**Kick-off: steampunk glass cylinder lamp**

Hotels, bars and collectors keep asking us for a table lamp that looks like a Victorian laboratory instrument. We will make one: a real bulb among dummy apparatus (coils, a radio tube and the like) under a clear glass cylinder. Only the bulb is wired. We expect to sell 100 a year.

**Size.** No taller than 750 mm, and within a 270 mm circle on the table, cord aside. No more than 5 kg, for parcel post.

**Electrical.** US market: 120 V, earthed NEMA 5-15 plug, 1.8 m three-core cord with a switch in it. It takes an E26 tubular bulb of up to 40 W, 32 mm across and 127 mm long, and burns four hours an evening in a dry room. The cord must stand a 156 N pull for one minute without straining a terminal. Metal that a loose core could reach is earthed, with under 0.1 ohm to the plug's pin.

**Use.** The owner changes the bulb without tools. Whatever has to come off first lifts with less than 20 N, and the bulb passes the dummy apparatus with at least 5 mm to spare. Freeing a tight bulb may twist the lamp with 2.5 N·m; nothing may work loose.

**Stability and strength.** It must stand on an 8 degree slope. Somebody will lean on the top: allow 100 N straight down.

**Cost.** Works cost of at most $450, for a retail price near $1,100. Tooling must pay for itself at this volume.

**Our means.** We have a general metal shop with presses, saws, lathes, mills, welding and brazing, polishing and a finishing room. Outside we can call on foundries for sand, investment and die casting, sheet metal and laser shops, spinners, wire formers, platers, plastics moulders, wood turners, glassblowers, and wholesalers for glassware, fasteners and lamp parts.

---

## What the brief settles

The bulb fixes the scale: 32 mm across, 127 mm long, on a holder, with ornaments round it. Three load cases matter.

- **Leaning:** 100 N plus about 40 N of lamp, carried by the feet.
- **Tipping:** I estimate the centre of mass at 236 mm. An 8° slope then needs 236 × tan 8° = 33 mm from the axis to the tipping line.
- **Twisting:** 2.5 N·m from a tight bulb, in the direction that loosens right-hand threads.

## A cover that lifts off

| Cover | For | Against |
|---|---|---|
| Blown dome | one piece | made to order, against a $450 works cost |
| Open tube with a lid | vents well | two ground ends, and a lid to fix to a thin edge |
| **Stock cylinder vase, upturned** | bought ready, top closed | closed end hides no fixing |

The vase wins on cost. It is 124 mm across and 343 mm high, with 335 mm of room inside. The tallest ornament reaches 294 mm above the deck, so a 300 mm vase with the same 8 mm end would touch it. A 450 mm vase would make the lamp 762 mm high.

I leave the glass undrilled. A spun cap is bonded to its end with a ring of 200 °C silicone, about 920 mm² in area. If somebody lifts by the finial, the glass puts only 10 N on it.

A bayonet catch would need metal on the glass and a twist among fragile wires. Instead the glass rests on the deck round four posts, with 1.5 mm of play. Chamfers of 1.5 mm on the posts guide it in from 3 mm aside. The price is that the lamp must be carried by its stand.

## Three feet, made separately

Four feet reaching 100 mm from the axis would tip at 17°, but they rock on an uneven table and need another casting. Three put the tipping line 50 mm out: atan(50/236) = 12°.

A lean on the cap's edge, 64.5 mm out, sets that reach. Between two feet, 100 N × 14.5 mm = 1.45 N·m stays below the lamp's own 40 N × 50 mm = 2 N·m. Feet at 84 mm would do for the slope, but there 100 N × 22.5 mm = 2.25 N·m beats 40 N × 42 mm = 1.68 N·m and the lamp tips.

One casting with three legs would need cores. A single scroll leg is symmetrical about its own plane, so a plain two-part sand mould makes it. Each leg screws to the hub on a solid 35 mm steel nipple, M10 x 1, and a round boss acts as jam nut. A gap of 0 to 1 mm lets the leg be turned upright at any thread start.

Leaning over the axis puts 47 N on each leg. On the cap's edge, towards one foot, that foot carries 100 N × 114.5/150 + 40 N / 3 = 90 N. At the hub's face, ignoring help from the boss, its nipple sees 90 N × 86.5 mm / 66 mm³ = 118 MPa at its thread root. A piece of the bored lamp pipe, with 31 mm³, would see 251 MPa, past mild steel's yield. The leg's lower scroll, 7.2 mm across, sees 90 × 16 / 36.6 = 39 MPa; at 5.6 mm it would see 84 MPa, too much for sand-cast brass.

## A slim column with a cord inside

Threaded lamp pipe carries the cord and clamps the turned pieces. I want a slender baluster above the deck, with a neck about 11 mm across. One continuous pipe needs a 10.5 mm hole, which would leave 0.3 mm of wall there. So two pipes end inside the upper spindle, which is bored 7.5 mm between them.

Below the deck, a flared cup tightened to 4 N·m pulls the lower spindle onto the hub. At an estimated 1,500 N the pipe sees 1,500 / 16.2 mm² = 93 MPa. A lean on the cap's edge bends the column with 100 N × 64.5 mm = 6.45 N·m. While the clamp keeps the spindle's seat shut, pipe and spindle bend together. At the spindle's neck the pipe has 28 of their 70 N·m² of stiffness and takes 2.6 N·m, which adds 83 MPa and makes 176 MPa, under mild steel's yield. Alone it would see 301 MPa, so the cup's torque matters: the seat starts to open when the spindle carries 1,500 N × 2.7 mm = 4.0 N·m, but at the seat, where it is thicker than at its neck, its share would be 6.45 N·m × 80 / 108 = 4.8 N·m. So on this estimate the seat opens; before release the clamp must be measured and raised, or the pipe worked out with the seat partly open. The same cup serves again above as the upper pipe's nut, which saves a set-up.

A twisting bulb tries to undo both threads of the upper spindle. An M3 set screw locks each pipe. I estimate that one holds 2.9 N·m, still to be tested. The lower pipe's thread in the hub has only the cup's clamp to hold it, whose grip against the twist must be worked out too.

## Keeping a pull off the terminals

A threaded nylon cord grip is good for only about 60 N. It stays, against push and twist. Above it, live and neutral are tied in an underwriter's knot on a nylon bush of 4.8 mm bore in the pipe's mouth. At 156 N the two cores see 156 / 1.64 mm² = 95 MPa. The earth core has slack round the holder's mount and is strained last. It ends on a screw in the upper cup; bare column threads and a toothed washer carry the earth to hub and deck.

## Ornaments round the bulb

The tall coil stands 9.8 mm clear of the bulb. Its end wire crosses behind the bulb, so that the bulb rises past it with 5.9 mm to spare. The small coil is soldered to its stalk. The stalk, the tall coil and the ball rods are soldered on the bench into small countersunk feet, so no heat reaches the finished deck. A nut draws each foot down flush.

The deck is 3 mm brass and weighs 0.46 kg. At 10 mm it would look richer, but it would add 1.1 kg and break the 5 kg limit.

## Materials and processes for 100 lamps

| Pieces | Material | Process | What it asks |
|---|---|---|---|
| Legs | cast brass CC754S | sand cast, seats and soles machined | sections of 4 mm or more, one parting plane |
| Finial | cast brass CC754S | investment cast, base tapped | gate on the base |
| Hub, bowl, bosses, spindles, cups, pedestal, tube holder, collar, cap nuts, posts, balls, wire feet | brass C360 bar | turned, then drilled or tapped | inside corners open to the tool |
| Deck, cog disc, star disc | brass C260 sheet, half-hard for the deck | laser cut; deck countersunk, star bent | flat outlines; the deck's small holes drilled |
| Socket sleeve | brass C260 sheet | spun | rounded corner, centre hole |
| Cap | aluminium 5052 | spun, painted | rounded steps |
| Cap neck | aluminium 6061 | turned hollow, painted | too narrow to spin with the cap |
| Coils, stalk | nickel silver wire | bent and coiled | no wire wound round itself |
| Ball rods | brass C260 wire | cut, thread rolled | plain root |

Cap and neck are aluminium because weight at the top costs the most stability. None of these processes needs a press die.

**Bought:** vase, bulb, radio tube, porcelain holder and its mount, pipes, leg nipples, cord set with plug, switch, grip, bush, fasteners.

## Order of assembly

1. Screw legs and bosses to the hub, set the legs upright on a flat plate and jam the bosses. Fit the tip studs and cap nuts.
2. Solder the wires into their feet and dress the deck.
3. Build the lower column, add the deck, and clamp it with the upper spindle. Fit the upper pipe, then both set screws.
4. Stack cog disc, cup, star disc and sleeve, and clamp them with the holder's mount.
5. Feed the cord up through bowl, grip and column, fit the bush, tie the knot, connect the earth, wire the porcelain and screw it down.
6. Seat and clamp the grip, screw on the bowl, fit the switch, test, and add the bulb.
7. Build the cap, bond it to the glass and lower it over the posts.

## Verdict on each target

| Target | Result |
|---|---|
| Height up to 750 mm | met, 655 mm |
| 270 mm circle | met, 241 mm over the leg tips |
| Up to 5 kg | met by calculation, 4.1 kg |
| E26 bulb, 32 × 127 mm, 40 W | met: 660 W holder; the bulb's top is 283 mm above the deck, under 335 mm of glass |
| Earthed plug, 1.8 m cord with switch | met: NEMA 5-15P, two-pole switch, 1.8 m of cord in all; about 0.3 m of it is inside the lamp, so order it longer if 1.8 m is meant outside |
| Cover under 20 N | met: 1.25 kg, 12 N; cover and bulb come off by hand, without tools |
| Bulb clears the dummy apparatus by 5 mm | met as drawn, 5.9 mm while it is lifted out, but that leaves 0.9 mm for the coil's bending and lean, so its end wire must be set to a gauge; only the socket's own sleeve is closer, at about 3.5 mm |
| 8° slope | met by estimate, 12°; confirm on the first lamp |
| 100 N on top | met by calculation, over the axis and at the cap's edge, but for the thin cap, which is to be tested, and the lower pipe, which depends on the cup's clamp: the lamp stands, with 1.45 N·m against 2 N·m; legs and nipples sound; deck 33 MPa as a plain cantilever with the load over the axis, and at the cap's edge, as a strip no wider than the cup's 32 mm top, 100 N × 48.5 mm / 48 mm³ = 101 MPa, under half of half-hard brass's yield |
| 2.5 N·m twist | to be tested |
| 156 N cord pull | to be tested |
| Earth under 0.1 ohm | to be tested on every lamp |
| Four hours' burning | heat under the closed glass to be tested |
| $450 works cost | not costed, nor is the tooling's payback at 100 a year; both to be added up before release; served by the stock vase, the shared cup and tooling without press dies |

**Trade-offs I accept, but for the first two, which stay open**

- A push of 40 N × 50 / 530 = 3.8 N at the cap tips the lamp. The buyer must be asked whether that will do in a bar; if not, the feet must reach further out.
- Nothing latches the glass; it is packed apart. It can fall if the lamp tips, and would then need a catch.
- The upper spindle's necks leave about 1 mm of brass beside the M10 thread.
- Coil and rods are slender and must be dusted gently.
- The pipe is metric, so US 1/8 IP spares won't fit.

design.py (build123d, millimetres) builds the pieces and their assembly, and ends with product, the parts list, where each made piece names the folder of its shop programs. Its other words: bodies: what moves as one, the first standing still; joins: how the copies of a body hold; joints: a tree, each at 0 in the pose drawn; after: joints that move first; holds_by: the pair that keeps a setting, or hand, or load; lifts_off: kept on by its weight, or free to be pulled out; cables: drawn only; order: each copy with the way it comes from, and how far; show: about six seconds of the product at work; comes_out: pulls right out; in_place: wound, tied or threaded where it sits; yearly: how many are made in a year; spec: the ratings, loads, sizes and flows of such a product. Part 1 of 2:

FILE: design.py
"""Steampunk table lamp: a bulb, coils and a radio tube under a glass cylinder, on three scroll legs."""
import math
from functools import cache

from build123d import *


# Lamp pipe M10 x 1, the metric counterpart of 1/8 IP
PIPE_D, PIPE_PITCH, PIPE_BORE, PIPE_CLEAR = 10, 1, 7.5, 10.5
PIPE_CORE = PIPE_D - PIPE_PITCH
LOWER_PIPE_L, UPPER_PIPE_L, NIPPLE_L = 120, 60, 35
TAP_LEAD = 1.5  # a pipe is run home in a blind thread, and stops this far short of the tap's depth
STUD_D, STUD_PITCH, STUD_CLEAR, TIP_STUD_L, PEDESTAL_STUD_L = 6, 1, 6.6, 15, 70  # under the cap nuts
LOCK_D, LOCK_T, LOCK_SEAT = 18, 0.9, 18.5  # toothed washer, and its recess in a cup
BUSH_BORE, BUSH_D, BUSH_L, BUSH_FLANGE_D, BUSH_FLANGE_T, BUSH_LEAD = 4.8, 7.2, 4, 9.5, 1, 0.7  # in the upper pipe's mouth, the seat of the cord's knot
TAP_ROOM = 2  # drilled on under a tap

# Turned outlines, from the lower face up: (radius, height) or (radius, height, rounding of that corner)
# Their inside corners are rounded 0.6 or more for the tool
BOWL_H, BOWL_FLOOR, BOWL_HOLE, BOWL_TAP = 11.5, 1.5, 13.5, 7  # the bowl under the hub covers the cord grip; its inside
BOWL = [(11.5, 0), (17, 3.5, 9), (18, 9, 10), (18, BOWL_H, 0.6), (17, BOWL_H)]
SPIGOT_D, SPIGOT_PITCH, SPIGOT_L, RELIEF_D, RELIEF_W = 22, 1, 5, 20.6, 1.5  # the hub's thread for the bowl
BAND_R, BAND_TOP = 16, 24  # the hub's waist
HUB = [(RELIEF_D / 2, 0), (SPIGOT_D / 2, 0.7), (SPIGOT_D / 2, SPIGOT_L, 0.6), (BAND_R, SPIGOT_L, 0.6), (BAND_R, BAND_TOP, 0.6),
       (18.5, BAND_TOP, 1.5), (18.5, 31, 6), (11.8, 33.9, 0.6), (11.3, 35.5, 0.6), (10.2, 35.9, 0.6), (9.6, 37.5, 0.6),
       (8.5, 37.9, 0.6), (7.9, 39.4, 0.6), (6.5, 40, 0.6), (6.5, 43)]
BOSS_L = 14.5
BOSS = [(7.6, 0), (8, 0.4), (8, 3, 1), (9.5, 5.5, 5), (9.5, 12, 4), (7.8, BOSS_L)]
LOWER_SPINDLE = [(6.5, 0), (11.5, 5.5, 9), (6, 29, 9), (8, 33.5, 1), (10.8, 34.5, 2), (10.8, 38, 2), (9, 39)]
CUP = [(9, 0), (10.8, 18.5, 21), (23.5, 25.3, 2), (23.5, 29.5, 2), (16, 30.5)]
UPPER_SPINDLE = [(9, 0), (9, 2.8, 1), (6, 5, 3), (6, 12.5, 2), (7.8, 14.5, 1.5), (7.8, 17, 1.5), (6, 18.5, 1.5),
                 (10.2, 29, 30), (5.5, 60, 80), (5.7, 77.5, 2), (7.1, 79, 1), (7.1, 81.3, 1), (6.2, 82.6, 1.2),
                 (8.3, 84.2, 1.5), (8.3, 86.8, 1.5), (6.2, 88.2, 2), (5.9, 95, 6), (8.9, 99.5, 3), (8.9, 103, 1.5), (7.5, 104)]
PEDESTAL = [(11, 0), (11, 3, 1.2), (7.3, 5, 2), (7.3, 8.5, 2), (11.5, 15, 11), (5.8, 40, 10), (8.5, 45, 1),
            (10.7, 45.8, 1.5), (10.7, 49, 1.5), (8.5, 50)]
FIN_R, FIN_ROOT, FIN_T, FIN_Z = 12.5, 9, 0.8, (1.2, 4.7)  # two thin fins on the radio tube's holder
TUBE_HOLDER = [(FIN_ROOT, 0), *[corner for z in FIN_Z for corner in (
                   (FIN_ROOT, z, 0.6), (FIN_R, z, 0.3), (FIN_R, z + FIN_T, 0.3), (FIN_ROOT, z + FIN_T, 0.6))],
               (FIN_ROOT, 8, 0.8), (8, 8.5, 0.6), (8, 16, 1), (10.7, 17.5, 2), (10.7, 20.5, 2), (9.5, 21.5)]
RIBS, RIB_Z, RIB_PITCH, RIB_T, RIB_R, RIB_ROOT = 3, 12.5, 4, 1.6, 12.3, 9  # on the collar under the finial
COLLAR = [(14, 0), (14, 2, 1.5), (RIB_ROOT, 3.3, 0.6), (RIB_ROOT, 5.3, 0.6), (14, 6.2, 1.5), (14, 9, 1.5), (RIB_ROOT, 10.5, 0.6),
          *[(r, RIB_Z + k * RIB_PITCH + z, 0.6) for k in range(RIBS)
            for r, z in ((RIB_ROOT, 0), (RIB_R, 0), (RIB_R, RIB_T), (RIB_ROOT, RIB_T))][:-1], (RIB_ROOT, RIB_Z + (RIBS - 1) * RIB_PITCH + RIB_T)]
# The cap's neck is too narrow to be spun from its blank, and is a turned piece
NECK = [(22.5, 0), (22.5, 1, 0.6), (16.3, 5.5, 10), (15, 15, 9), (17, 19.5, 4), (17, 26.5, 3), (13.5, 26.5)]
FINIAL = [(5.5, 0), (5.5, 5, 0.8), (6.4, 6, 0.8), (6.4, 7.5, 0.8), (5, 8.5, 0.8), (4.7, 10, 0.8), (5.3, 11, 0.8), (4.6, 12, 0.8),
          (4.4, 15, 8), (6.6, 22, 2), (3.8, 24, 1), (3.5, 45, 30), (1.2, 57.5, 1), (0, 57.5)]
NUT_D, NUT_H, NUT_HOLE, NUT_TAP, NUT_GRIP = 15.5, 10, 9, 7.5, 5  # cap nut; its blind thread
CAP_NUT = [(NUT_D / 2 - 0.4, 0), (NUT_D / 2, 0.4), (NUT_D / 2, NUT_H, 0.6), (NUT_D / 2 - 1, NUT_H)]
HUB_H, LOWER_SPINDLE_H, CUP_H, UPPER_SPINDLE_H, PEDESTAL_H, TUBE_HOLDER_H, NECK_H, COLLAR_H = (
    rows[-1][1] for rows in (HUB, LOWER_SPINDLE, CUP, UPPER_SPINDLE, PEDESTAL, TUBE_HOLDER, NECK, COLLAR))

# Hub and legs
LEG_ANGLES = (90, 210, 330)
BOWL_Z, LEG_Z = 58, 79  # the bowl's lower face, the axis of the hub's ports
HUB_Z = BOWL_Z + BOWL_H - SPIGOT_L
SEAT_R, SEAT_D = 13.5, 17  # the bosses' flat seats
GRIP_RECESS_D, GRIP_RECESS_H, GRIP_TAP = 14, 5.2, 6.5  # so shallow that the cord grip's screw stands free all round
HUB_GRIP, PORT_GRIP, PORT_TAP = 17.5, 8, 10  # the lower pipe and a leg's nipple in the hub
# A leg screws into the hub on a nipple and is turned upright within the gap; its boss is the jam nut, with a hole for a pin spanner
LEG_GAP, SPANNER_D, SPANNER_DEPTH, SPANNER_AT = PIPE_PITCH / 2, 3, 2.5, 9
ROOT_R, TIP_R, TIP_Z = SEAT_R + BOSS_L + LEG_GAP, 110, 81
NIPPLE_R = SEAT_R - PORT_GRIP  # from the lamp's axis to a nipple's inner end
HUB_TAP, ROOT_TAP, TIP_TAP = HUB_GRIP + TAP_LEAD, NIPPLE_R + NIPPLE_L - ROOT_R + TAP_LEAD, 13  # depths
# A leg's scrolls: (distance from the lamp's axis, height, radius of the section)
HORN = [(41, 137, 2), (36.8, 139.5, 2.3), (35.3, 145.5, 2.3), (38, 152.5, 2.6), (46, 155.3, 2.9), (56.5, 150.5, 3.4), (61.3, 136, 3.8),
        (58, 118, 4.5), (51, 100, 5.7), (46, 85, 6.8), (45, 73, 7.1), (48, 60, 7.4), (58, 47, 8.1), (70.5, 40, 8.2),
        (83, 38.5, 7.9), (97, 44, 8), (106.5, 56, 8.2), (TIP_R - 0.5, 68, 8.2)]
CURL = [(62, 45, 5), (71, 49.5, 4), (79, 55.5, 3), (83, 66, 2.6), (81, 74, 2.4), (75.5, 76, 2)]
FOOT = [(86, 38, 5.5), (94, 31, 4.2), (99, 23, 3.8), (101.3, 14, 3.6), (101.3, 6, 3.6), (97.3, 1.8, 3.6), (88, 1.8, 3), (81.8, 5.8, 2.6), (81.5, 12, 2.2)]
BEADS, BEAD_T = [(41.3, 139, 5.3), (75, 74, 5), (83, 11.5, 5.7)], 7  # the scrolls' flattened ends
LEG_BLEND = 3  # where a scroll or the root leaves the horn
LEG_ROOT = [(8, 0), (8, 2.5, 2), (9.8, 6, 3), (8.6, 9.5, 3), (6.3, 16.5)]
LEG_TIP = [(9, 0), (10.4, 0.8, 1.2), (10.4, 3.2, 1.5), (7.7, 6, 2.5), (7.7, 9.5, 2.5), (10.8, 13.5, 1.5), (7, 17)]

# Deck, and where its ornaments stand
DECK_D, DECK_T = 152, 3
DECK_Z = HUB_Z + HUB_H + LOWER_SPINDLE_H + CUP_H + DECK_T  # its top face
POSTS, POST_ANGLE, POST_D, POST_H = 4, 26, 6.5, 20
POST_PLAY, POST_LEAD, POST_LEAD_H = 1.5, 1.5, 2.6  # play and a 30 degree chamfer lead the glass in from 3 aside
POST_SCREW, POST_PITCH, POST_SCREW_L, POST_TAP, POST_CLEAR, POST_SINK = 3, 0.5, 10, 9, 3.4, 6.8
POST = [(POST_D / 2, 0), (POST_D / 2, POST_H - POST_LEAD_H, 2), (POST_D / 2 - POST_LEAD, POST_H)]
PEDESTAL_AT = (33, -20)
PIN_ROOM_D, PIN_ROOM_H = 12.5, 8  # takes the radio tube's pins and their silicone bed
WIRE_D, SOLDER_GAP = 2.2, 0.1  # hard-drawn wire, for the rods, the stalk and the tall coil
# Each wire is soldered into a countersunk foot, which a nut draws flush into the deck
WIRE_FOOT_L, WIRE_FOOT_HEAD, WIRE_FOOT_LAND, WIRE_FOOT_D, WIRE_FOOT_PITCH, WIRE_FOOT_THREAD = 7, 8, 0.3, 5, 0.8, 4.4
WIRE_FOOT = [(WIRE_FOOT_D / 2 - 0.5, 0), (WIRE_FOOT_D / 2, 0.5), (WIRE_FOOT_D / 2, WIRE_FOOT_L - WIRE_FOOT_LAND - (WIRE_FOOT_HEAD - WIRE_FOOT_D) / 2),
             (WIRE_FOOT_HEAD / 2, WIRE_FOOT_L - WIRE_FOOT_LAND), (WIRE_FOOT_HEAD / 2, WIRE_FOOT_L)]
WIRE_FOOT_CLEAR, WIRE_FOOT_SINK, FOOT_NUT_AF, FOOT_NUT_T = 5.3, WIRE_FOOT_HEAD + 2 * WIRE_FOOT_LAND, 8, 2.5
BALL_D, ROD_THREAD, ROD_PITCH, ROD_GRIP, BALL_TAP = 18, 2.5, 0.45, 6, 7.5  # the balls' threads
BALL_SEAT = math.sqrt(BALL_D ** 2 - (ROD_THREAD + 1) ** 2) / 2  # from a ball's centre to the small flat round its hole
FRONT_BALL, REAR_BALL = (-21.5, -28, 92), (-25, 37, 175)  # centres, above the deck
COIL_AT, COIL_R, COIL_PITCH, COIL_TURNS = (-34.5, 13), 10, 14.9, 18.25
COIL_RISE, COIL_KNEE, COIL_FIRST_PITCH, COIL_FIRST_TURNS = 6, 4, 12, 1.25  # its foot, and a first turn of even pitch
COIL_SPAN, COIL_BEND = 64, 7  # from the coil's axis to the wire that comes down
STALK_AT, STALK_H, STALK_DROP, HAIRPIN_R, HAIRPIN_ANGLE = (38.5, 5), 204, 34, 3, 55
SPIRAL_WIRE, SPIRAL_R, SPIRAL_PITCH, SPIRAL_TURNS, SPIRAL_Z = 2, 4.5, 7, 4.5, 171.5  # the small coil, slid up the stalk into its hairpin
SPIRAL_OFF = 2 * HAIRPIN_R - (WIRE_D + SPIRAL_WIRE) / 2 - SPIRAL_R  # its axis, from the stalk: each turn touches the hairpin's free leg

# Column above the deck
CUP_TAP = 16
# Two set screws at the back of the upper spindle, in its belly and its head, bite the pipes and lock both threads
SET_SCREW, SET_PITCH, SET_SCREW_L, SET_SCREW_Z = 3, 0.5, 4, (26, 101)
# The earth screw has a thread of its own in the upper cup, through the sleeve's floor and the star
EARTH_R, EARTH_ANGLE, EARTH_TAP, EARTH_LOCK_D, EARTH_LOCK_T = 12.5, 45, 7, 6, 0.4
PAN_SCREW, PAN_PITCH, PAN_SCREW_L, PAN_CLEAR = 3, 0.5, 8, 3.4  # for the earth and the lamp holder
COG_D, COG_ROOT_D, COG_T, COG_TEETH = 38, 34, 2, 24  # an ornament that drives nothing; the teeth's form
STAR_R, STAR_VALLEY, STAR_T, STAR_POINTS, STAR_W, STAR_TIP = 32, 16, 0.8, 8, 9, 0.8
STAR_FOLD, STAR_BEND_R, STAR_LIFT, STAR_K = 19, 1.6, 12, 0.43  # each point is bent up; their number and outline
SLEEVE_D, SLEEVE_H, SLEEVE_T = 36, 44, 0.8
SLEEVE = [(PIPE_CLEAR / 2, SLEEVE_T), (SLEEVE_D / 2 - SLEEVE_T, SLEEVE_T, 1.6), (SLEEVE_D / 2 - SLEEVE_T, SLEEVE_H)]
COG_Z = DECK_Z + UPPER_SPINDLE_H
STAR_Z = COG_Z + COG_T + CUP_H
FLOOR_Z = STAR_Z + STAR_T + SLEEVE_T  # inside the sleeve
KNOT_ROOM = 3  # the holder's mount rises so far past the pipe's end
MOUNT_Z = FLOOR_Z + LOCK_T
HOLDER_Z = MOUNT_Z + KNOT_ROOM

# Glass and cap
GLASS_D, GLASS_H, GLASS_WALL, GLASS_END = 124, 343, 2.5, 8  # an upturned vase, closed at the top; the thickness of wall and end
GLASS_LIFT = 310
GLASS_RIM = 0.6  # the ground rim's edges are rounded
POST_R = GLASS_D / 2 - GLASS_WALL - POST_PLAY - POST_D / 2
BOND_D, BOND_W, BOND_T = 120, 2.5, 1  # the bead of silicone between glass and cap
CAP_T, CAP_H, CAP_LAP, CAP_R = 1, 28.5, 4, GLASS_D / 2 + 1.5
NECK_HOLLOW_D, NECK_HOLLOW_H = 22, 22  # cap and neck are aluminium, and hollow, to keep weight off the top
FINIAL_SCREW, FINIAL_PITCH, FINIAL_SCREW_L, FINIAL_CLEAR, FINIAL_TAP, WASHER_T = 6, 1, 60, 6.6, 12, 1.6
# The cap's inside, from the centre hole to the rim
CAP = [(FINIAL_CLEAR / 2, CAP_H), (24, CAP_H, 6), (36, 24, 5), (38.5, 19.5, 3),
       (45, 16.5, 6), (48, 12, 3), (53, 9.5, 5), (56.5, CAP_LAP + BOND_T, 3), (CAP_R, CAP_LAP + BOND_T, 3), (CAP_R, 0)]
CAP_Z = DECK_Z + GLASS_H - CAP_LAP
LEAF_PAIRS, LEAF_Z, LEAF_PITCH = 3, 27.3, 7.3
LEAF_X, LEAF_CURL, LEAF_R, LEAF_SWEEP, LEAF_BEAD, LEAF_T = 5, 3.3, 1.6, 155, 2.6, 4.5  # each leaf curls out of the stem and ends in a bead

# Bought units
E26_D, E26_PITCH, E26_L = 26.2, 3.63, 24  # E26 screw cap and shell
BULB_D, BULB_L = 32, 127
HOLDER_D, HOLDER_H, HOLDER_MOUNT, HOLDER_FLOOR, CONTACT_Z, TERMINAL_Z = 32, 39, 5, 13, 14, 9
MOUNT_D, STRAP_L, STRAP_W, STRAP_T, HOLDER_SCREW_Y, HOLDER_SCREW_Z = 12.5, 21, 6, 2, 8, 9  # two screws inside the shell hold the porcelain on its mount
MOUNT_H, NOTCH_W = HOLDER_MOUNT + KNOT_ROOM, 3  # the earth core leaves mount and porcelain by a notch
TUBE_D, TUBE_H, TUBE_TIP, TUBE_PIN_CIRCLE, TUBE_PIN_L = 19, 48, 7, 9.5, 6.5  # B7G base; its pins
SWITCH_AT, PLUG_AT = (320, -115), (490, -115)  # on the table
CORD_D, CORE_D = 6.2, 2

# Solder tag M3
TAG_HOLE, TAG_RING, TAG_T, TAG_BEND, TAG_TAIL, TAG_W, TAG_EYE = 3.2, 5.5, 0.3, 4.5, 7.5, 3, 1.4

# Cord grip
CORD_GRIP_D = 10  # thread, major diameter
CORD_GRIP_TL = 5  # length of the thread
CORD_GRIP_BODY = 13  # diameter of the body
CORD_GRIP_H = 14  # height of the body above z = 0
CORD_GRIP_BORE = 7  # bore for the cord
CORD_GRIP_SCREW = 4  # clamping screw, major diameter
CORD_GRIP_ZS = 7.7  # height of the clamping screw's axis

# Cord switch
CORD_SWITCH_L = 74  # length along the cord
CORD_SWITCH_W = 30  # width at the middle
CORD_SWITCH_H = 21  # shell height
CORD_SWITCH_END_W = 14  # width at the ends
CORD_SWITCH_END_H = 14  # height at the ends
CORD_SWITCH_ROCKER_L = 18  # rocker length
CORD_SWITCH_ROCKER_W = 12  # rocker width
CORD_SWITCH_TILT = 8  # rocker tilt each way
CORD_SWITCH_CORD_W = 7.4  # cord entry, across
CORD_SWITCH_CORD_H = 7.4  # cord entry, high
CORD_SWITCH_ENTRY = 9  # depth of the entry to the cord clamp

# Plug NEMA 5-15P
PLUG_NEMA_PITCH = 12.7  # from blade to blade
PLUG_NEMA_BLADE = 6.35  # width of the live blade
PLUG_NEMA_NEUTRAL = 6.35  # width of the neutral blade
PLUG_NEMA_THICK = 1.52  # blade thickness
PLUG_NEMA_LONG = 17.5  # length of the blades
PLUG_NEMA_PIN = 4.75  # earth pin's diameter (0 = no earth)
PLUG_NEMA_PIN_Y = 11.89  # earth pin below the blades
PLUG_NEMA_PIN_LONG = 20.6  # length of the earth pin
PLUG_NEMA_W = 26  # body's width
PLUG_NEMA_D = 27  # body's depth
PLUG_NEMA_OFF = 5.2  # body's middle below the blades
PLUG_NEMA_BODY = 26  # length of the body
PLUG_NEMA_RELIEF = 20  # length of the ribbed bend relief
PLUG_NEMA_CW = 6.2  # cord's width
PLUG_NEMA_CD = 6.2  # cord's thickness

LOWER_SPINDLE_Z = HUB_Z + HUB_H
BUSH_Z = MOUNT_Z + HOLDER_MOUNT  # the upper pipe's end
LOWER_PIPE_Z, UPPER_PIPE_Z = LOWER_SPINDLE_Z - HUB_GRIP, BUSH_Z - UPPER_PIPE_L
# The upper spindle's threads: below, it clamps the deck with a turn to spare; above, the pipe is run home
SPINDLE_TAPS = (LOWER_PIPE_Z + LOWER_PIPE_L - DECK_Z + TAP_LEAD + PIPE_PITCH, COG_Z - UPPER_PIPE_Z + TAP_LEAD)
UP, FLIP = (Align.CENTER, Align.CENTER, Align.MIN), Rot(X=180)


def polar(r, angle):
    return r * math.cos(math.radians(angle)), r * math.sin(math.radians(angle))


def outline(rows):
    """Lines and arcs through the rows, in the XY plane."""
    with BuildLine() as line:
        FilletPolyline([row[:2] for row in rows], radius=[row[2] if len(row) > 2 else 0 for row in rows[1:-1]])
    return line.wire()


def turned(rows):
    """The solid that an outline sweeps about Z."""
    with BuildPart() as body:
        with BuildSketch(Plane.XZ):
            with BuildLine():
                add(outline(rows))
                Polyline(*dict.fromkeys([rows[-1], (0, rows[-1][1]), (0, 0), rows[0]]))
            make_face()
        revolve(axis=Axis.Z)
    return body.part


def spun(rows, thickness):
    """A shell whose inside is the outline."""
    inside = outline(rows)
    with BuildPart() as shell:
        with BuildSketch(Plane.XZ):
            add(Face(inside.offset_2d(thickness, side=Side.RIGHT if rows[0][1] < rows[-1][1] else Side.LEFT)))
        revolve(axis=Axis.Z)
    return shell.part


def drilled(d, depth):
    """A blind hole from z = 0 upward, with the drill's point."""
    return turned([(d / 2, 0), (d / 2, depth), (0, depth + 0.3 * d)])


def tapped(d, pitch, depth):
    """A blind thread from z = 0 upward, with room for the tap's lead."""
    with BuildPart() as hole:
        add(drilled(d - pitch, depth + TAP_ROOM))
        Cylinder(d / 2, depth, align=UP)
    return hole.part


def scroll(rows, sections):
    """A round bar of changing thickness, on a curve in the XZ plane."""
    curve = Edge.make_spline([Vector(x, r, z) for x, z, r in rows])  # Y carries the radius
    with BuildPart() as bar:
        for k in range(sections + 1):
            at, way = curve @ (k / sections), curve % (k / sections)
            with BuildSketch(Plane((at.X, 0, at.Z), (0, 1, 0), (way.X, 0, way.Z))):
                Circle(at.Y)
        loft()
    return bar.part


def bead(x, z, r, t):
    """The flattened ball in which a scroll ends."""
    return Location((x, t / 2, z), (90, 0, 0)) * turned([(0, 0), (r, 0, t / 2 - 0.2), (r, t, t / 2 - 0.2), (0, t)])


def wire(path, d):
    """Round wire along the edges of a path."""
    with BuildPart() as bent:
        with BuildSketch(Plane(path @ 0, z_dir=path % 0)):
            Circle(d / 2)
        sweep(path=path, is_frenet=True)
    return bent.part


ROOT_FACE = Location((ROOT_R, 0, LEG_Z), (0, 90, 0))
TIP_FACE = Location((TIP_R, 0, TIP_Z), (180, 0, 0))
EARTH_AT = polar(EARTH_R, EARTH_ANGLE)
SET_SCREW_R = PIPE_D / 2 + SET_SCREW_L  # from the lamp's axis to a set screw's outer end

SET_SCREW_PLACES = [Location((0, SET_SCREW_R, z), (-90, 0, 0)) for z in SET_SCREW_Z]


@cache
def leg_casting():
    with BuildPart() as leg:
        add(scroll(HORN, 56))
        for branch in (scroll(CURL, 14), scroll(FOOT, 28), ROOT_FACE * turned(LEG_ROOT)):
            add(branch)
            fillet(leg.edges(Select.NEW), LEG_BLEND)
        for x, z, r in BEADS:
            add(bead(x, z, r, BEAD_T))
        with Locations(TIP_FACE):
            add(turned(LEG_TIP))
    return leg.part


def make_leg():
    with BuildPart() as leg:
        add(leg_casting())
        split(bisect_by=Plane.XY)  # the sole
        add(ROOT_FACE * tapped(PIPE_D, PIPE_PITCH, ROOT_TAP), mode=Mode.SUBTRACT)
        add(TIP_FACE * tapped(STUD_D, STUD_PITCH, TIP_TAP), mode=Mode.SUBTRACT)
    return leg.part

def make_hub():
    with BuildPart() as hub:
        add(turned(HUB))
        Hole(PIPE_CORE / 2)
        add(Pos(Z=SPIGOT_L - RELIEF_W) * ring(2 * BAND_R, RELIEF_D, RELIEF_W), mode=Mode.SUBTRACT)
        Cylinder(GRIP_RECESS_D / 2, GRIP_RECESS_H, align=UP, mode=Mode.SUBTRACT)
        Cylinder(PIPE_D / 2, GRIP_RECESS_H + GRIP_TAP, align=UP, mode=Mode.SUBTRACT)
        with Locations((0, 0, HUB_H)):
            Hole(PIPE_D / 2, HUB_TAP)
        with Locations(*[Rot(Z=angle) * Location((SEAT_R, 0, LEG_Z - HUB_Z), (0, 90, 0)) for angle in LEG_ANGLES]):
            Cylinder(SEAT_D / 2, SEAT_R, align=UP, mode=Mode.SUBTRACT)
            Hole(PIPE_CORE / 2, SEAT_R)
            Hole(PIPE_D / 2, PORT_TAP)
    return hub.part


def make_hub_bowl():
    with BuildPart() as bowl:
        add(bored(BOWL, BOWL_HOLE))
        with Locations((0, 0, BOWL_H)):
            Hole((SPIGOT_D - SPIGOT_PITCH) / 2, BOWL_H - BOWL_FLOOR)
            Hole(SPIGOT_D / 2, BOWL_TAP)
    return bowl.part


def bored(rows, d):
    with BuildPart() as piece:
        add(turned(rows))
        Hole(d / 2)
    return piece.part


BOSS_R = max(row[0] for row in BOSS)


def make_leg_boss():
    with BuildPart() as boss:
        add(bored(BOSS, PIPE_D))
        add(Location((BOSS_R, 0, SPANNER_AT), (0, -90, 0)) * drilled(SPANNER_D, SPANNER_DEPTH), mode=Mode.SUBTRACT)
    return boss.part


def make_lower_spindle():
    return bored(LOWER_SPINDLE, PIPE_CLEAR)


def make_pedestal():
    return bored(PEDESTAL, STUD_CLEAR)


def make_collar():
    return bored(COLLAR, FINIAL_CLEAR)


def make_flared_cup():
    with BuildPart() as cup:
        add(bored(CUP, PIPE_D))
        Cylinder(PIPE_CLEAR / 2, CUP_H - CUP_TAP, align=UP, mode=Mode.SUBTRACT)
        with Locations((0, 0, CUP_H)):
            Hole(LOCK_SEAT / 2, LOCK_T)
        add(Pos(*EARTH_AT, CUP_H) * FLIP * tapped(PAN_SCREW, PAN_PITCH, EARTH_TAP), mode=Mode.SUBTRACT)
    return cup.part


def make_upper_spindle():
    with BuildPart() as spindle:
        add(bored(UPPER_SPINDLE, PIPE_BORE))
        for end, depth in zip((Pos(), Pos(Z=UPPER_SPINDLE_H) * FLIP), SPINDLE_TAPS):
            add(end * tapped(PIPE_D, PIPE_PITCH, depth), mode=Mode.SUBTRACT)
        with Locations(*SET_SCREW_PLACES):
            Hole(SET_SCREW / 2, SET_SCREW_R)
    return spindle.part


def make_tube_holder():
    with BuildPart() as holder:
        add(bored(TUBE_HOLDER, STUD_D))
        with Locations((0, 0, TUBE_HOLDER_H)):
            Hole(PIN_ROOM_D / 2, PIN_ROOM_H)
    return holder.part


def make_cap_nut():
    with BuildPart() as nut:
        add(turned(CAP_NUT))
        Cylinder((STUD_D - STUD_PITCH) / 2, NUT_HOLE, align=UP, mode=Mode.SUBTRACT)
        Cylinder(STUD_D / 2, NUT_TAP, align=UP, mode=Mode.SUBTRACT)
    return nut.part


def make_post():
    with BuildPart() as post:
        add(turned(POST))
        add(tapped(POST_SCREW, POST_PITCH, POST_TAP), mode=Mode.SUBTRACT)
    return post.part


def make_ball():
    with BuildPart() as ball:
        with Locations((0, 0, BALL_SEAT)):
            Sphere(BALL_D / 2)
        split(bisect_by=Plane.XY)
        add(tapped(ROD_THREAD, ROD_PITCH, BALL_TAP), mode=Mode.SUBTRACT)
    return ball.part


def make_wire_foot():
    return bored(WIRE_FOOT, WIRE_D + SOLDER_GAP)


def rod_length(ball):
    return WIRE_FOOT_L + ball[2] - BALL_SEAT + ROD_GRIP


def rod(length):
    with BuildPart() as piece:
        Cylinder(WIRE_D / 2, length, align=UP)
        with Locations((0, 0, length - ROD_GRIP)):
            Cylinder(ROD_THREAD / 2, ROD_GRIP, align=UP)  # rolled thread
    return piece.part


def make_short_rod():
    return rod(rod_length(FRONT_BALL))


def make_long_rod():
    return rod(rod_length(REAR_BALL))


COIL_FOOT, COIL_END = (COIL_KNEE, -COIL_R), (COIL_SPAN, COIL_R)  # where the two ends enter the deck, from the coil's axis


def make_tall_coil():
    """A left-hand coil about Z, whose end crosses over the bulb; z = 0 is the deck's top."""
    with BuildLine() as path:
        foot = Line((*COIL_FOOT, -WIRE_FOOT_L), (*COIL_FOOT, COIL_RISE - COIL_KNEE))
        end = TangentArc(foot @ 1, (0, -COIL_R, COIL_RISE), tangent=(0, 0, 1)) @ 1
        for pitch, turns in ((COIL_FIRST_PITCH, COIL_FIRST_TURNS), (COIL_PITCH, COIL_TURNS)):
            end = coil_from(end, (0, 0), -pitch, turns)
        FilletPolyline(end, (*COIL_END, end.Z), (*COIL_END, -WIRE_FOOT_L), radius=COIL_BEND)
    return wire(path.wire(), WIRE_D)


def coil_from(start, centre, pitch, turns):
    """Adds a rising helix to the path being drawn, left-handed if the pitch is negative, and gives its end."""
    arm = Vector(start.X - centre[0], start.Y - centre[1])
    helix = Plane((*centre, start.Z), x_dir=arm, z_dir=(0, 0, 1)) * Edge.make_helix(abs(pitch), abs(pitch) * turns, arm.length, lefthand=pitch < 0)
    add(helix)
    return helix @ 1


def make_stalk():
    """A wire on Z that turns over in a hairpin; z = 0 is the deck's top."""
    with BuildLine() as path:
        stalk = Line((0, 0, -WIRE_FOOT_L), (0, 0, STALK_H))
        hairpin = TangentArc(stalk @ 1, (2 * HAIRPIN_R, 0, STALK_H), tangent=(0, 0, 1))
        Line(hairpin @ 1, (2 * HAIRPIN_R, 0, STALK_H - STALK_DROP))
    return wire(path.wire(), WIRE_D)


def make_small_coil():
    with BuildLine() as path:
        Helix(SPIRAL_PITCH, SPIRAL_PITCH * SPIRAL_TURNS, SPIRAL_R)
    return wire(path.wire(), SPIRAL_WIRE)


POST_PLACES = [tuple(place.position)[:2] for place in PolarLocations(POST_R, POSTS, POST_ANGLE)]
CUT_HOLES = [((0, 0), PIPE_CLEAR), (PEDESTAL_AT, STUD_CLEAR)]
WIRE_PLACES = [*[(COIL_AT[0] + x, COIL_AT[1] + y) for x, y in (COIL_FOOT, COIL_END)], STALK_AT, FRONT_BALL[:2], REAR_BALL[:2]]


def make_deck():
    with BuildPart() as deck:
        with BuildSketch():
            Circle(DECK_D / 2)
        extrude(amount=-DECK_T)
        for at, d in CUT_HOLES:
            with Locations(at):
                Hole(d / 2)
        with Locations(*WIRE_PLACES):
            CounterSinkHole(WIRE_FOOT_CLEAR / 2, WIRE_FOOT_SINK / 2, counter_sink_angle=90)
        with Locations(*[Location((*at, -DECK_T), (180, 0, 0)) for at in POST_PLACES]):
            CounterSinkHole(POST_CLEAR / 2, POST_SINK / 2, counter_sink_angle=90)
    return deck.part


def around(corners, count):
    """The corners of one tooth, repeated round Z."""
    return [tuple(Vector(p).rotate(Axis.Z, 360 * k / count))[:2] for k in range(count) for p in corners]


COG_STEP = 360 / COG_TEETH
COG_TOOTH = [polar(d / 2, k * COG_STEP) for d, k in ((COG_ROOT_D, -0.3), (COG_D, -0.17), (COG_D, 0.17), (COG_ROOT_D, 0.3))]


def make_cog_disc():
    with BuildPart() as cog:
        with BuildSketch():
            Polygon(*around(COG_TOOTH, COG_TEETH), align=None)
            Circle(PIPE_CLEAR / 2, mode=Mode.SUBTRACT)
        extrude(amount=COG_T)
    return cog.part


STAR_STEP = 360 / STAR_POINTS
STAR_ALLOWANCE = math.radians(STAR_LIFT) * (STAR_BEND_R + STAR_K * STAR_T)
STAR_POINT = [(STAR_FOLD + STAR_ALLOWANCE, -STAR_W / 2), (STAR_FOLD + 3, -STAR_W / 2), (STAR_R, -STAR_TIP),
              (STAR_R, STAR_TIP), (STAR_FOLD + 3, STAR_W / 2), (STAR_FOLD + STAR_ALLOWANCE, STAR_W / 2)]  # in the flat
STAR_BASE = [polar(STAR_VALLEY, -STAR_STEP / 2), (STAR_FOLD - 1, -STAR_W / 2), (STAR_FOLD, -STAR_W / 2), (STAR_FOLD, STAR_W / 2), (STAR_FOLD - 1, STAR_W / 2)]


def make_star_disc():
    fold = Axis((STAR_FOLD, 0, STAR_T + STAR_BEND_R), (0, -1, 0))
    with BuildPart() as point:
        with BuildSketch():
            with Locations((-STAR_ALLOWANCE, 0)):
                Polygon(*STAR_POINT, align=None)
        extrude(amount=STAR_T)
    with BuildPart() as bend:
        with BuildSketch(Plane.YZ.offset(STAR_FOLD)):
            Rectangle(STAR_W, STAR_T, align=(Align.CENTER, Align.MIN))
        revolve(axis=fold, revolution_arc=STAR_LIFT)
        add(point.part.rotate(fold, STAR_LIFT))
    with BuildPart() as star:
        with BuildSketch():
            Polygon(*around(STAR_BASE, STAR_POINTS), align=None)
            Circle(PIPE_CLEAR / 2, mode=Mode.SUBTRACT)
            with Locations(EARTH_AT):
                Circle(PAN_CLEAR / 2, mode=Mode.SUBTRACT)
        extrude(amount=STAR_T)
        with PolarLocations(0, STAR_POINTS):
            add(bend.part)
    return star.part


def make_sleeve():
    with BuildPart() as sleeve:
        add(spun(SLEEVE, SLEEVE_T))
        with Locations(EARTH_AT):
            Hole(PAN_CLEAR / 2)
    return sleeve.part


def make_cap():
    return spun(CAP, CAP_T)


def make_cap_neck():
    with BuildPart() as neck:
        add(bored(NECK, FINIAL_CLEAR))
        with Locations((0, 0, NECK_H)):
            Hole(NECK_HOLLOW_D / 2, NECK_HOLLOW_H)
    return neck.part


@cache
def finial_casting():
    with BuildPart() as leaf:
        with BuildSketch():
            with Locations((LEAF_X - LEAF_CURL, 0)):
                Circle(LEAF_R)
        revolve(axis=Axis((LEAF_X, 0, 0), (0, 1, 0)), revolution_arc=LEAF_SWEEP)
        x, z = polar(LEAF_CURL - 0.3, 180 - LEAF_SWEEP)
        add(bead(LEAF_X + x, z, LEAF_BEAD, LEAF_T))
    with BuildPart() as finial:
        add(turned(FINIAL))
        with Locations(*[Location((0, 0, LEAF_Z + k * LEAF_PITCH), side) for k in range(LEAF_PAIRS) for side in (0, 180)]):
            add(leaf.part)
    return finial.part


def make_finial():
    with BuildPart() as finial:
        add(finial_casting())
        add(tapped(FINIAL_SCREW, FINIAL_PITCH, FINIAL_TAP), mode=Mode.SUBTRACT)
    return finial.part


# Bought parts


def ring(outer, inner, height):
    with BuildPart() as piece:
        Cylinder(outer / 2, height, align=UP)
        Hole(inner / 2)
    return piece.part


def make_pipe(length):
    return bored([(PIPE_D / 2 - 0.5, 0), (PIPE_D / 2, 0.5), (PIPE_D / 2, length - 0.5), (PIPE_D / 2 - 0.5, length)], PIPE_BORE)


def make_leg_nipple():
    """Solid, for a lean on the cap's edge."""
    return turned([(PIPE_D / 2 - 0.5, 0), (PIPE_D / 2, 0.5), (PIPE_D / 2, NIPPLE_L - 0.5), (PIPE_D / 2 - 0.5, NIPPLE_L)])


def make_stud(length):
    with BuildPart() as stud:
        Cylinder(STUD_D / 2, length, align=(Align.CENTER, Align.CENTER, Align.MAX))
        chamfer(stud.edges().sort_by(Axis.Z)[0], 0.6)
    return stud.part


def make_nut(d, flats, height):
    with BuildPart() as nut:
        with BuildSketch():
            RegularPolygon(flats / 2, 6, major_radius=False)
        extrude(amount=height)
        Hole(d / 2)
    return nut.part


def make_pan_screw():
    with BuildPart() as screw:
        add(turned([(2.8, 0), (2.8, 2.4, 1.3), (0, 2.4)]))
        Cylinder(PAN_SCREW / 2, PAN_SCREW_L, align=(Align.CENTER, Align.CENTER, Align.MAX))
        with Locations((0, 0, 2.4)), PolarLocations(0, 2, angular_range=180):
            Box(3, 0.7, 3, mode=Mode.SUBTRACT)
    return screw.part


def make_set_screw():
    with BuildPart() as screw:
        Cylinder(SET_SCREW / 2, SET_SCREW_L, align=(Align.CENTER, Align.CENTER, Align.MAX))
        chamfer(screw.edges().sort_by(Axis.Z)[0], SET_PITCH)
        with BuildSketch():
            RegularPolygon(0.75, 6, major_radius=False)
        extrude(amount=-1.5, mode=Mode.SUBTRACT)
    return screw.part


def make_solder_tag():
    with BuildPart() as tag:
        with BuildSketch():
            Circle(TAG_RING / 2)
            Rectangle(TAG_BEND, TAG_W, align=(Align.MIN, Align.CENTER))
            Circle(TAG_HOLE / 2, mode=Mode.SUBTRACT)
        extrude(amount=TAG_T)
        with BuildSketch(Plane.YZ.offset(TAG_BEND)):
            Rectangle(TAG_W, TAG_TAIL - TAG_W / 2, align=(Align.CENTER, Align.MIN))
            with Locations((0, TAG_TAIL - TAG_W / 2)):
                Circle(TAG_W / 2)
                Circle(TAG_EYE / 2, mode=Mode.SUBTRACT)
        extrude(amount=TAG_T)
    return tag.part

def make_post_screw():
    with BuildPart() as screw:
        Cone(POST_SCREW / 2, 3.36, 1.86, align=(Align.CENTER, Align.CENTER, Align.MAX))
        Cylinder(POST_SCREW / 2, POST_SCREW_L, align=(Align.CENTER, Align.CENTER, Align.MAX))
        with BuildSketch():
            RegularPolygon(1, 6, major_radius=False)
        extrude(amount=-1.3, mode=Mode.SUBTRACT)
    return screw.part


def make_finial_screw():
    with BuildPart() as screw:
        Cylinder(5, FINIAL_SCREW, align=UP)
        Cylinder(FINIAL_SCREW / 2, FINIAL_SCREW_L, align=(Align.CENTER, Align.CENTER, Align.MAX))
        with BuildSketch(Plane.XY.offset(FINIAL_SCREW)):
            RegularPolygon(2.5, 6, major_radius=False)
        extrude(amount=-3.3, mode=Mode.SUBTRACT)
    return screw.part


def make_glass():
    with BuildPart() as glass:
        add(turned([(GLASS_D / 2, 0), (GLASS_D / 2, GLASS_H, 2), (0, GLASS_H)]))
        add(turned([(GLASS_D / 2 - GLASS_WALL, 0), (GLASS_D / 2 - GLASS_WALL, GLASS_H - GLASS_END, 8), (0, GLASS_H - GLASS_END)]), mode=Mode.SUBTRACT)
        fillet(glass.edges().group_by(Axis.Z)[0], GLASS_RIM)
    return glass.part


def make_bulb_cap():
    return turned([(4, 0), (5, 1.2), (10.5, 4), (E26_D / 2, 6), (E26_D / 2, E26_L)])


def make_bulb_glass():
    """Stands on the cap; the stem rises inside it."""
    def envelope(wall):
        r, top = BULB_D / 2 - wall, BULB_L - E26_L - wall
        return turned([(E26_D / 2 - wall, 0), (r, 9, 20), (r, top, r - 0.5), (0, top)])
    with BuildPart() as glass:
        add(envelope(0))
        add(envelope(0.8), mode=Mode.SUBTRACT)
    return glass.part


def make_bulb_filament():
    with BuildPart() as filament:
        add(turned([(6, 0), (3, 14, 3), (1, 16), (1, 80)]))
        with Locations((0, 0, 22)):
            Cylinder(2.5, 50, align=UP)
    return filament.part


HOLDER_SCREWS = [(0, HOLDER_SCREW_Y), (0, -HOLDER_SCREW_Y)]

def make_holder_mount():
    """Screws on the pipe, bare and unwired, and clamps the sleeve; a forked driver turns it by its strap."""
    with BuildPart() as mount:
        Cylinder(MOUNT_D / 2, MOUNT_H, align=UP)
        with BuildSketch(Plane.XY.offset(MOUNT_H)):
            SlotOverall(STRAP_L, STRAP_W, rotation=90)
        extrude(amount=-STRAP_T)
        Hole(PIPE_D / 2)
        with Locations(*HOLDER_SCREWS):
            Hole(PAN_SCREW / 2)
        with Locations((0, 0, HOLDER_MOUNT)):
            Box(MOUNT_D, NOTCH_W, KNOT_ROOM, rotation=(0, 0, EARTH_ANGLE), align=(Align.MIN, Align.CENTER, Align.MIN), mode=Mode.SUBTRACT)
    return mount.part


def make_pipe_bush():
    """Its flange lies on z = 0; the bore passes the three cores, but not their knot."""
    shank, flange = BUSH_D / 2, BUSH_FLANGE_D / 2
    rows = [(shank - BUSH_LEAD, 0), (shank, BUSH_LEAD), (shank, BUSH_L), (flange, BUSH_L), (flange, BUSH_L + BUSH_FLANGE_T)]
    return Pos(Z=-BUSH_L) * bored(rows, BUSH_BORE)


def make_holder_body():
    """Keyless E26 holder; live and neutral reach their screws by two windows, the earth core leaves by a notch."""
    with BuildPart() as body:
        with Locations((0, 0, HOLDER_MOUNT)):
            Cylinder(HOLDER_D / 2, HOLDER_H - HOLDER_MOUNT, align=UP)
            Cylinder(PIPE_CORE / 2, 6, align=UP, mode=Mode.SUBTRACT)
            Box(HOLDER_D / 2, NOTCH_W, 4, rotation=(0, 0, EARTH_ANGLE), align=(Align.MIN, Align.CENTER, Align.MIN), mode=Mode.SUBTRACT)
        with Locations((0, 0, HOLDER_FLOOR)):
            Cylinder(E26_D / 2 + 0.5, HOLDER_H, align=UP, mode=Mode.SUBTRACT)
            with Locations(*HOLDER_SCREWS):
                CounterBoreHole(PAN_CLEAR / 2, 3, HOLDER_FLOOR - HOLDER_SCREW_Z)
        with Locations((0, 0, TERMINAL_Z)):
            Box(HOLDER_D, 7, 5.5, mode=Mode.SUBTRACT)
    return body.part


def make_holder_contacts():
    """Screw shell, sprung centre contact and the two terminals."""
    with BuildPart() as contacts:
        with Locations((0, 0, HOLDER_FLOOR)):
            add(ring(E26_D + 1, E26_D, HOLDER_H - HOLDER_FLOOR - 2))
            Cylinder(3.5, CONTACT_Z - HOLDER_FLOOR, align=UP)
        with Locations((-12, 0, TERMINAL_Z + 2.75), (12, 0, TERMINAL_Z + 2.75)):
            Cylinder(3, 2.5, align=(Align.CENTER, Align.CENTER, Align.MAX))
    return contacts.part


def make_holder_liner():
    return ring(SLEEVE_D - 2 * SLEEVE_T - 0.8, HOLDER_D - 0.06, HOLDER_H - HOLDER_MOUNT)


def make_tube_glass():
    def envelope(wall):
        r = TUBE_D / 2 - wall
        return [(r, 0), (r, TUBE_H - wall - 1, 4), (1.8, TUBE_H - wall + 1)]
    with BuildPart() as glass:
        add(turned(envelope(0) + [(0.7, TUBE_H + TUBE_TIP)]))
        add(turned(envelope(0.8)), mode=Mode.SUBTRACT)
    return glass.part


def make_tube_electrodes():
    """Base with seven pins, the anode between two mica spacers, and the getter's mirror."""
    r = TUBE_D / 2 - 0.8
    with BuildPart() as inside:
        Cylinder(r, 2.5, align=UP)
        with Locations((0, 0, -TUBE_PIN_L)), PolarLocations(TUBE_PIN_CIRCLE / 2, 7, 45, 315):
            Cylinder(0.5, TUBE_PIN_L + 11, align=UP)
        with Locations((0, 0, 10)):
            add(turned([(r - 0.2, 0), (r - 0.2, 0.6), (7, 0.6), (7, 25), (r - 0.2, 25), (r - 0.2, 25.6), (2, 25.6), (2, 28),
                        (r - 0.1, 28), (r - 0.1, TUBE_H - 12, 4), (1.8, TUBE_H - 10)]))
    return inside.part


def make_cord_grip_body():
    r, b = CORD_GRIP_BODY / 2, CORD_GRIP_BORE / 2
    with BuildPart() as body:
        with BuildSketch(Plane.XZ):
            Polygon((b, -CORD_GRIP_TL), (CORD_GRIP_D / 2 - 0.5, -CORD_GRIP_TL), (CORD_GRIP_D / 2, 0.5 - CORD_GRIP_TL), (CORD_GRIP_D / 2, 0), (r, 0), (r, CORD_GRIP_H - 1.2), (r - 1.2, CORD_GRIP_H), (b + 0.6, CORD_GRIP_H), (b, CORD_GRIP_H - 0.6), align=None)
        revolve(axis=Axis.Z)
        with Locations(Location((r, 0, CORD_GRIP_ZS), (0, 90, 0))):  # tapped hole of the clamping screw
            Cylinder(CORD_GRIP_SCREW / 2 + 0.03, 2 * r, mode=Mode.SUBTRACT)
    return body.part


def make_cord_grip_clamp_screw():
    inner, outer = CORD_GRIP_BORE / 2 + 0.1, CORD_GRIP_BODY / 2 + 2.5
    with BuildPart() as screw:
        with Locations(Location(((inner + outer) / 2, 0, CORD_GRIP_ZS), (0, 90, 0))):
            Cylinder(CORD_GRIP_SCREW / 2, outer - inner)
        with Locations((outer, 0, CORD_GRIP_ZS)):
            Box(2.4, 2 * CORD_GRIP_SCREW, 0.8, mode=Mode.SUBTRACT)  # screwdriver slot
    return screw.part


def cord_switch_helper():
    """The closed shell, with a cord entry at each end."""
    with BuildPart() as shell:
        with BuildSketch():
            Rectangle(0.5 * CORD_SWITCH_L, CORD_SWITCH_W)
            Rectangle(CORD_SWITCH_L, CORD_SWITCH_END_W)
            make_hull()
            fillet([v for v in vertices() if abs(v.X) < 0.4 * CORD_SWITCH_L], 0.2 * CORD_SWITCH_L)
        extrude(amount=CORD_SWITCH_H)
        with BuildSketch(Plane.XZ):
            with Locations((0, CORD_SWITCH_H / 2)):
                Rectangle(0.6 * CORD_SWITCH_L, CORD_SWITCH_H)
                Rectangle(CORD_SWITCH_L, CORD_SWITCH_END_H)
            make_hull()
        extrude(amount=CORD_SWITCH_W, both=True, mode=Mode.INTERSECT)
        fillet(shell.edges(), 2.5)
        for side in (-1, 1):
            with BuildSketch(Plane((side * CORD_SWITCH_L / 2, 0, CORD_SWITCH_H / 2), (0, 1, 0), (-side, 0, 0))):
                RectangleRounded(CORD_SWITCH_CORD_W, CORD_SWITCH_CORD_H, 0.49 * CORD_SWITCH_CORD_H)
            extrude(amount=CORD_SWITCH_ENTRY, mode=Mode.SUBTRACT)
    return shell.part


def make_cord_switch_base():
    with BuildPart() as base:
        add(cord_switch_helper())
        with Locations((0, 0, CORD_SWITCH_H)):
            Box(2 * CORD_SWITCH_L, 2 * CORD_SWITCH_W, CORD_SWITCH_H, mode=Mode.SUBTRACT)
        with Locations((-0.23 * CORD_SWITCH_L, 0, 0), (0.23 * CORD_SWITCH_L, 0, 0)):  # sunk screws that hold the cover
            Cylinder(2.8, 4, mode=Mode.SUBTRACT)
            Box(4, 0.8, 6, mode=Mode.SUBTRACT)
    return base.part


def make_cord_switch_cover():
    pivot = CORD_SWITCH_H - 0.2 * CORD_SWITCH_ROCKER_L
    with BuildPart() as cover:
        add(cord_switch_helper())
        Box(2 * CORD_SWITCH_L, 2 * CORD_SWITCH_W, CORD_SWITCH_H, mode=Mode.SUBTRACT)
        with Locations((0, 0, CORD_SWITCH_H)):
            Box(CORD_SWITCH_ROCKER_L + 0.5, CORD_SWITCH_ROCKER_W + 0.4, CORD_SWITCH_H - 1, mode=Mode.SUBTRACT)
        with Locations(Location((0, 0, pivot), (90, 0, 0))):
            Cylinder(1.05, CORD_SWITCH_ROCKER_W + 2.4, mode=Mode.SUBTRACT)
    return cover.part


def make_cord_switch_rocker():
    r, pivot = CORD_SWITCH_ROCKER_L / 2, CORD_SWITCH_H - 0.2 * CORD_SWITCH_ROCKER_L
    with BuildPart() as rocker:
        with BuildSketch(Plane.XZ):
            with Locations(Location((0, pivot, 0), (0, 0, CORD_SWITCH_TILT))):
                Circle(r)
                Polygon((-r, -1.5), (r, -1.5), (r, 0.58 * r), (0, 0.46 * r), (-r, 0.58 * r), align=None, mode=Mode.INTERSECT)
        extrude(amount=CORD_SWITCH_ROCKER_W / 2, both=True)
        with Locations(Location((0, 0, pivot), (90, 0, 0))):
            Cylinder(1, CORD_SWITCH_ROCKER_W + 2)
    return rocker.part


def make_plug_nema_body():
    with BuildPart() as body:
        with BuildSketch():
            with Locations((0, -PLUG_NEMA_OFF)):
                RectangleRounded(PLUG_NEMA_W, PLUG_NEMA_D, min(PLUG_NEMA_W, PLUG_NEMA_D) * 0.3)
        extrude(amount=5)
        with BuildSketch(Plane.XY.offset(5)):
            with Locations((0, -PLUG_NEMA_OFF)):
                RectangleRounded(PLUG_NEMA_W, PLUG_NEMA_D, min(PLUG_NEMA_W, PLUG_NEMA_D) * 0.3)
        with BuildSketch(Plane.XY.offset(PLUG_NEMA_BODY)):
            with Locations((0, -PLUG_NEMA_OFF)):
                RectangleRounded(PLUG_NEMA_CW + 7, PLUG_NEMA_CD + 5, (PLUG_NEMA_CD + 5) * 0.4)
        loft()  # the grip narrows towards the cord
        for k in range(5):
            with BuildSketch(Plane.XY.offset(PLUG_NEMA_BODY + (k + 0.4) * PLUG_NEMA_RELIEF / 5)):
                with Locations((0, -PLUG_NEMA_OFF)):
                    RectangleRounded(PLUG_NEMA_CW + 5 - 0.6 * k, PLUG_NEMA_CD + 4 - 0.5 * k, (PLUG_NEMA_CD + 4 - 0.5 * k) * 0.45)
            extrude(amount=PLUG_NEMA_RELIEF / 5 * 0.6)  # ribs of the bend relief
        for wide, high in ((2, PLUG_NEMA_BODY + PLUG_NEMA_RELIEF), (0, PLUG_NEMA_BODY + PLUG_NEMA_RELIEF + 40)):
            with BuildSketch(Plane.XY.offset(PLUG_NEMA_BODY - 1)):
                with Locations((0, -PLUG_NEMA_OFF)):
                    RectangleRounded(PLUG_NEMA_CW + wide, PLUG_NEMA_CD + wide, (PLUG_NEMA_CD + wide) * 0.49)
            extrude(amount=high - PLUG_NEMA_BODY + 1)
    return body.part


def make_plug_nema_contacts():
    with BuildPart() as contacts:
        for x, wide in ((-PLUG_NEMA_PITCH / 2, PLUG_NEMA_NEUTRAL), (PLUG_NEMA_PITCH / 2, PLUG_NEMA_BLADE)):
            with BuildSketch(Plane.YZ.offset(x)):
                with Locations((0, -PLUG_NEMA_LONG / 2)):
                    Rectangle(wide, PLUG_NEMA_LONG)
                with Locations((0, -11.7)):
                    Circle(1.6, mode=Mode.SUBTRACT)
            extrude(amount=PLUG_NEMA_THICK / 2, both=True)
        tips = contacts.faces().group_by(Axis.Z)[0].edges()
        chamfer(tips, 0.5)
        if PLUG_NEMA_PIN:
            with Locations((0, -PLUG_NEMA_PIN_Y, -PLUG_NEMA_PIN_LONG / 2)):
                Cylinder(PLUG_NEMA_PIN / 2, PLUG_NEMA_PIN_LONG)
            fillet(contacts.faces().sort_by(Axis.Z)[0].edges(), PLUG_NEMA_PIN * 0.4)  # round nose
    return contacts.part


GRIP_Z, BULB_Z = HUB_Z + GRIP_RECESS_H, HOLDER_Z + CONTACT_Z
TUBE_Z, NECK_Z = DECK_Z + PEDESTAL_H + TUBE_HOLDER_H, CAP_Z + CAP_H + CAP_T
COLLAR_Z = NECK_Z + NECK_H
TAG_PLACE = Pos(*EARTH_AT, FLOOR_Z + EARTH_LOCK_T) * Rot(Z=EARTH_ANGLE - 90)

if __name__ == "__main__":
    legs = [Rot(Z=angle) for angle in LEG_ANGLES]
    leg, boss, cup, nut, post, ball = make_leg(), make_leg_boss(), make_flared_cup(), make_cap_nut(), make_post(), make_ball()
    nipple, tip_stud, post_screw, pan_screw = make_leg_nipple(), make_stud(TIP_STUD_L), make_post_screw(), make_pan_screw()
    wire_foot, foot_nut = make_wire_foot(), make_nut(WIRE_FOOT_D, FOOT_NUT_AF, FOOT_NUT_T)
    lock_washer = ring(LOCK_D, PIPE_CLEAR, LOCK_T)
    grip_place = Pos(Z=GRIP_Z) * Rot(Z=-90) * FLIP
    stalk_place = Pos(*STALK_AT, DECK_Z) * Rot(Z=HAIRPIN_ANGLE)
    plug_place = Location((*PLUG_AT, PLUG_NEMA_D / 2 + PLUG_NEMA_OFF)) * Rot(Z=-90) * Rot(X=90)
    assembly = Compound(children=[
        Pos(Z=HUB_Z) * make_hub(),  # Hub-1
        Pos(Z=BOWL_Z) * make_hub_bowl(),  # Hub bowl-1
        *[a * Location((NIPPLE_R, 0, LEG_Z), (0, 90, 0)) * nipple for a in legs],  # Leg nipple
        *[a * Location((SEAT_R, 0, LEG_Z), (0, 90, 0)) * boss for a in legs],  # Leg boss
        *[a * leg for a in legs],  # Leg
        *[a * Pos(TIP_R, 0, TIP_Z + NUT_GRIP) * tip_stud for a in legs],  # Tip stud
        *[a * Pos(TIP_R, 0, TIP_Z) * nut for a in legs],  # Cap nut
        Pos(Z=LOWER_PIPE_Z) * make_pipe(LOWER_PIPE_L),  # Lower pipe-1
        Pos(Z=LOWER_SPINDLE_Z) * make_lower_spindle(),  # Lower spindle-1
        Pos(Z=LOWER_SPINDLE_Z + LOWER_SPINDLE_H) * cup,  # Flared cup-1
        Pos(Z=DECK_Z - DECK_T - LOCK_T) * lock_washer,  # Toothed washer-3
        Pos(Z=DECK_Z) * make_deck(),  # Deck-1
        *[Pos(*at, DECK_Z) * post for at in POST_PLACES],  # Post
        *[Pos(*at, DECK_Z - DECK_T) * FLIP * post_screw for at in POST_PLACES],  # Post screw
        Pos(Z=DECK_Z) * make_upper_spindle(),  # Upper spindle-1
        Pos(Z=UPPER_PIPE_Z) * make_pipe(UPPER_PIPE_L),  # Upper pipe-1
        *[Pos(Z=DECK_Z) * place * make_set_screw() for place in SET_SCREW_PLACES],  # Set screw
        Pos(Z=COG_Z) * make_cog_disc(),  # Cog disc-1
        Pos(Z=COG_Z + COG_T) * cup,  # Flared cup-2
        Pos(Z=STAR_Z - LOCK_T) * lock_washer,  # Toothed washer-1
        Pos(Z=STAR_Z) * make_star_disc(),  # Star disc-1
        Pos(Z=STAR_Z + STAR_T) * make_sleeve(),  # Socket sleeve-1
        Pos(Z=FLOOR_Z) * lock_washer,  # Toothed washer-2
        Pos(*EARTH_AT, FLOOR_Z) * ring(EARTH_LOCK_D, TAG_HOLE, EARTH_LOCK_T),  # Earth washer-1
        TAG_PLACE * make_solder_tag(),  # Earth tag-1
        TAG_PLACE * Pos(Z=TAG_T) * pan_screw,  # Earth screw-1
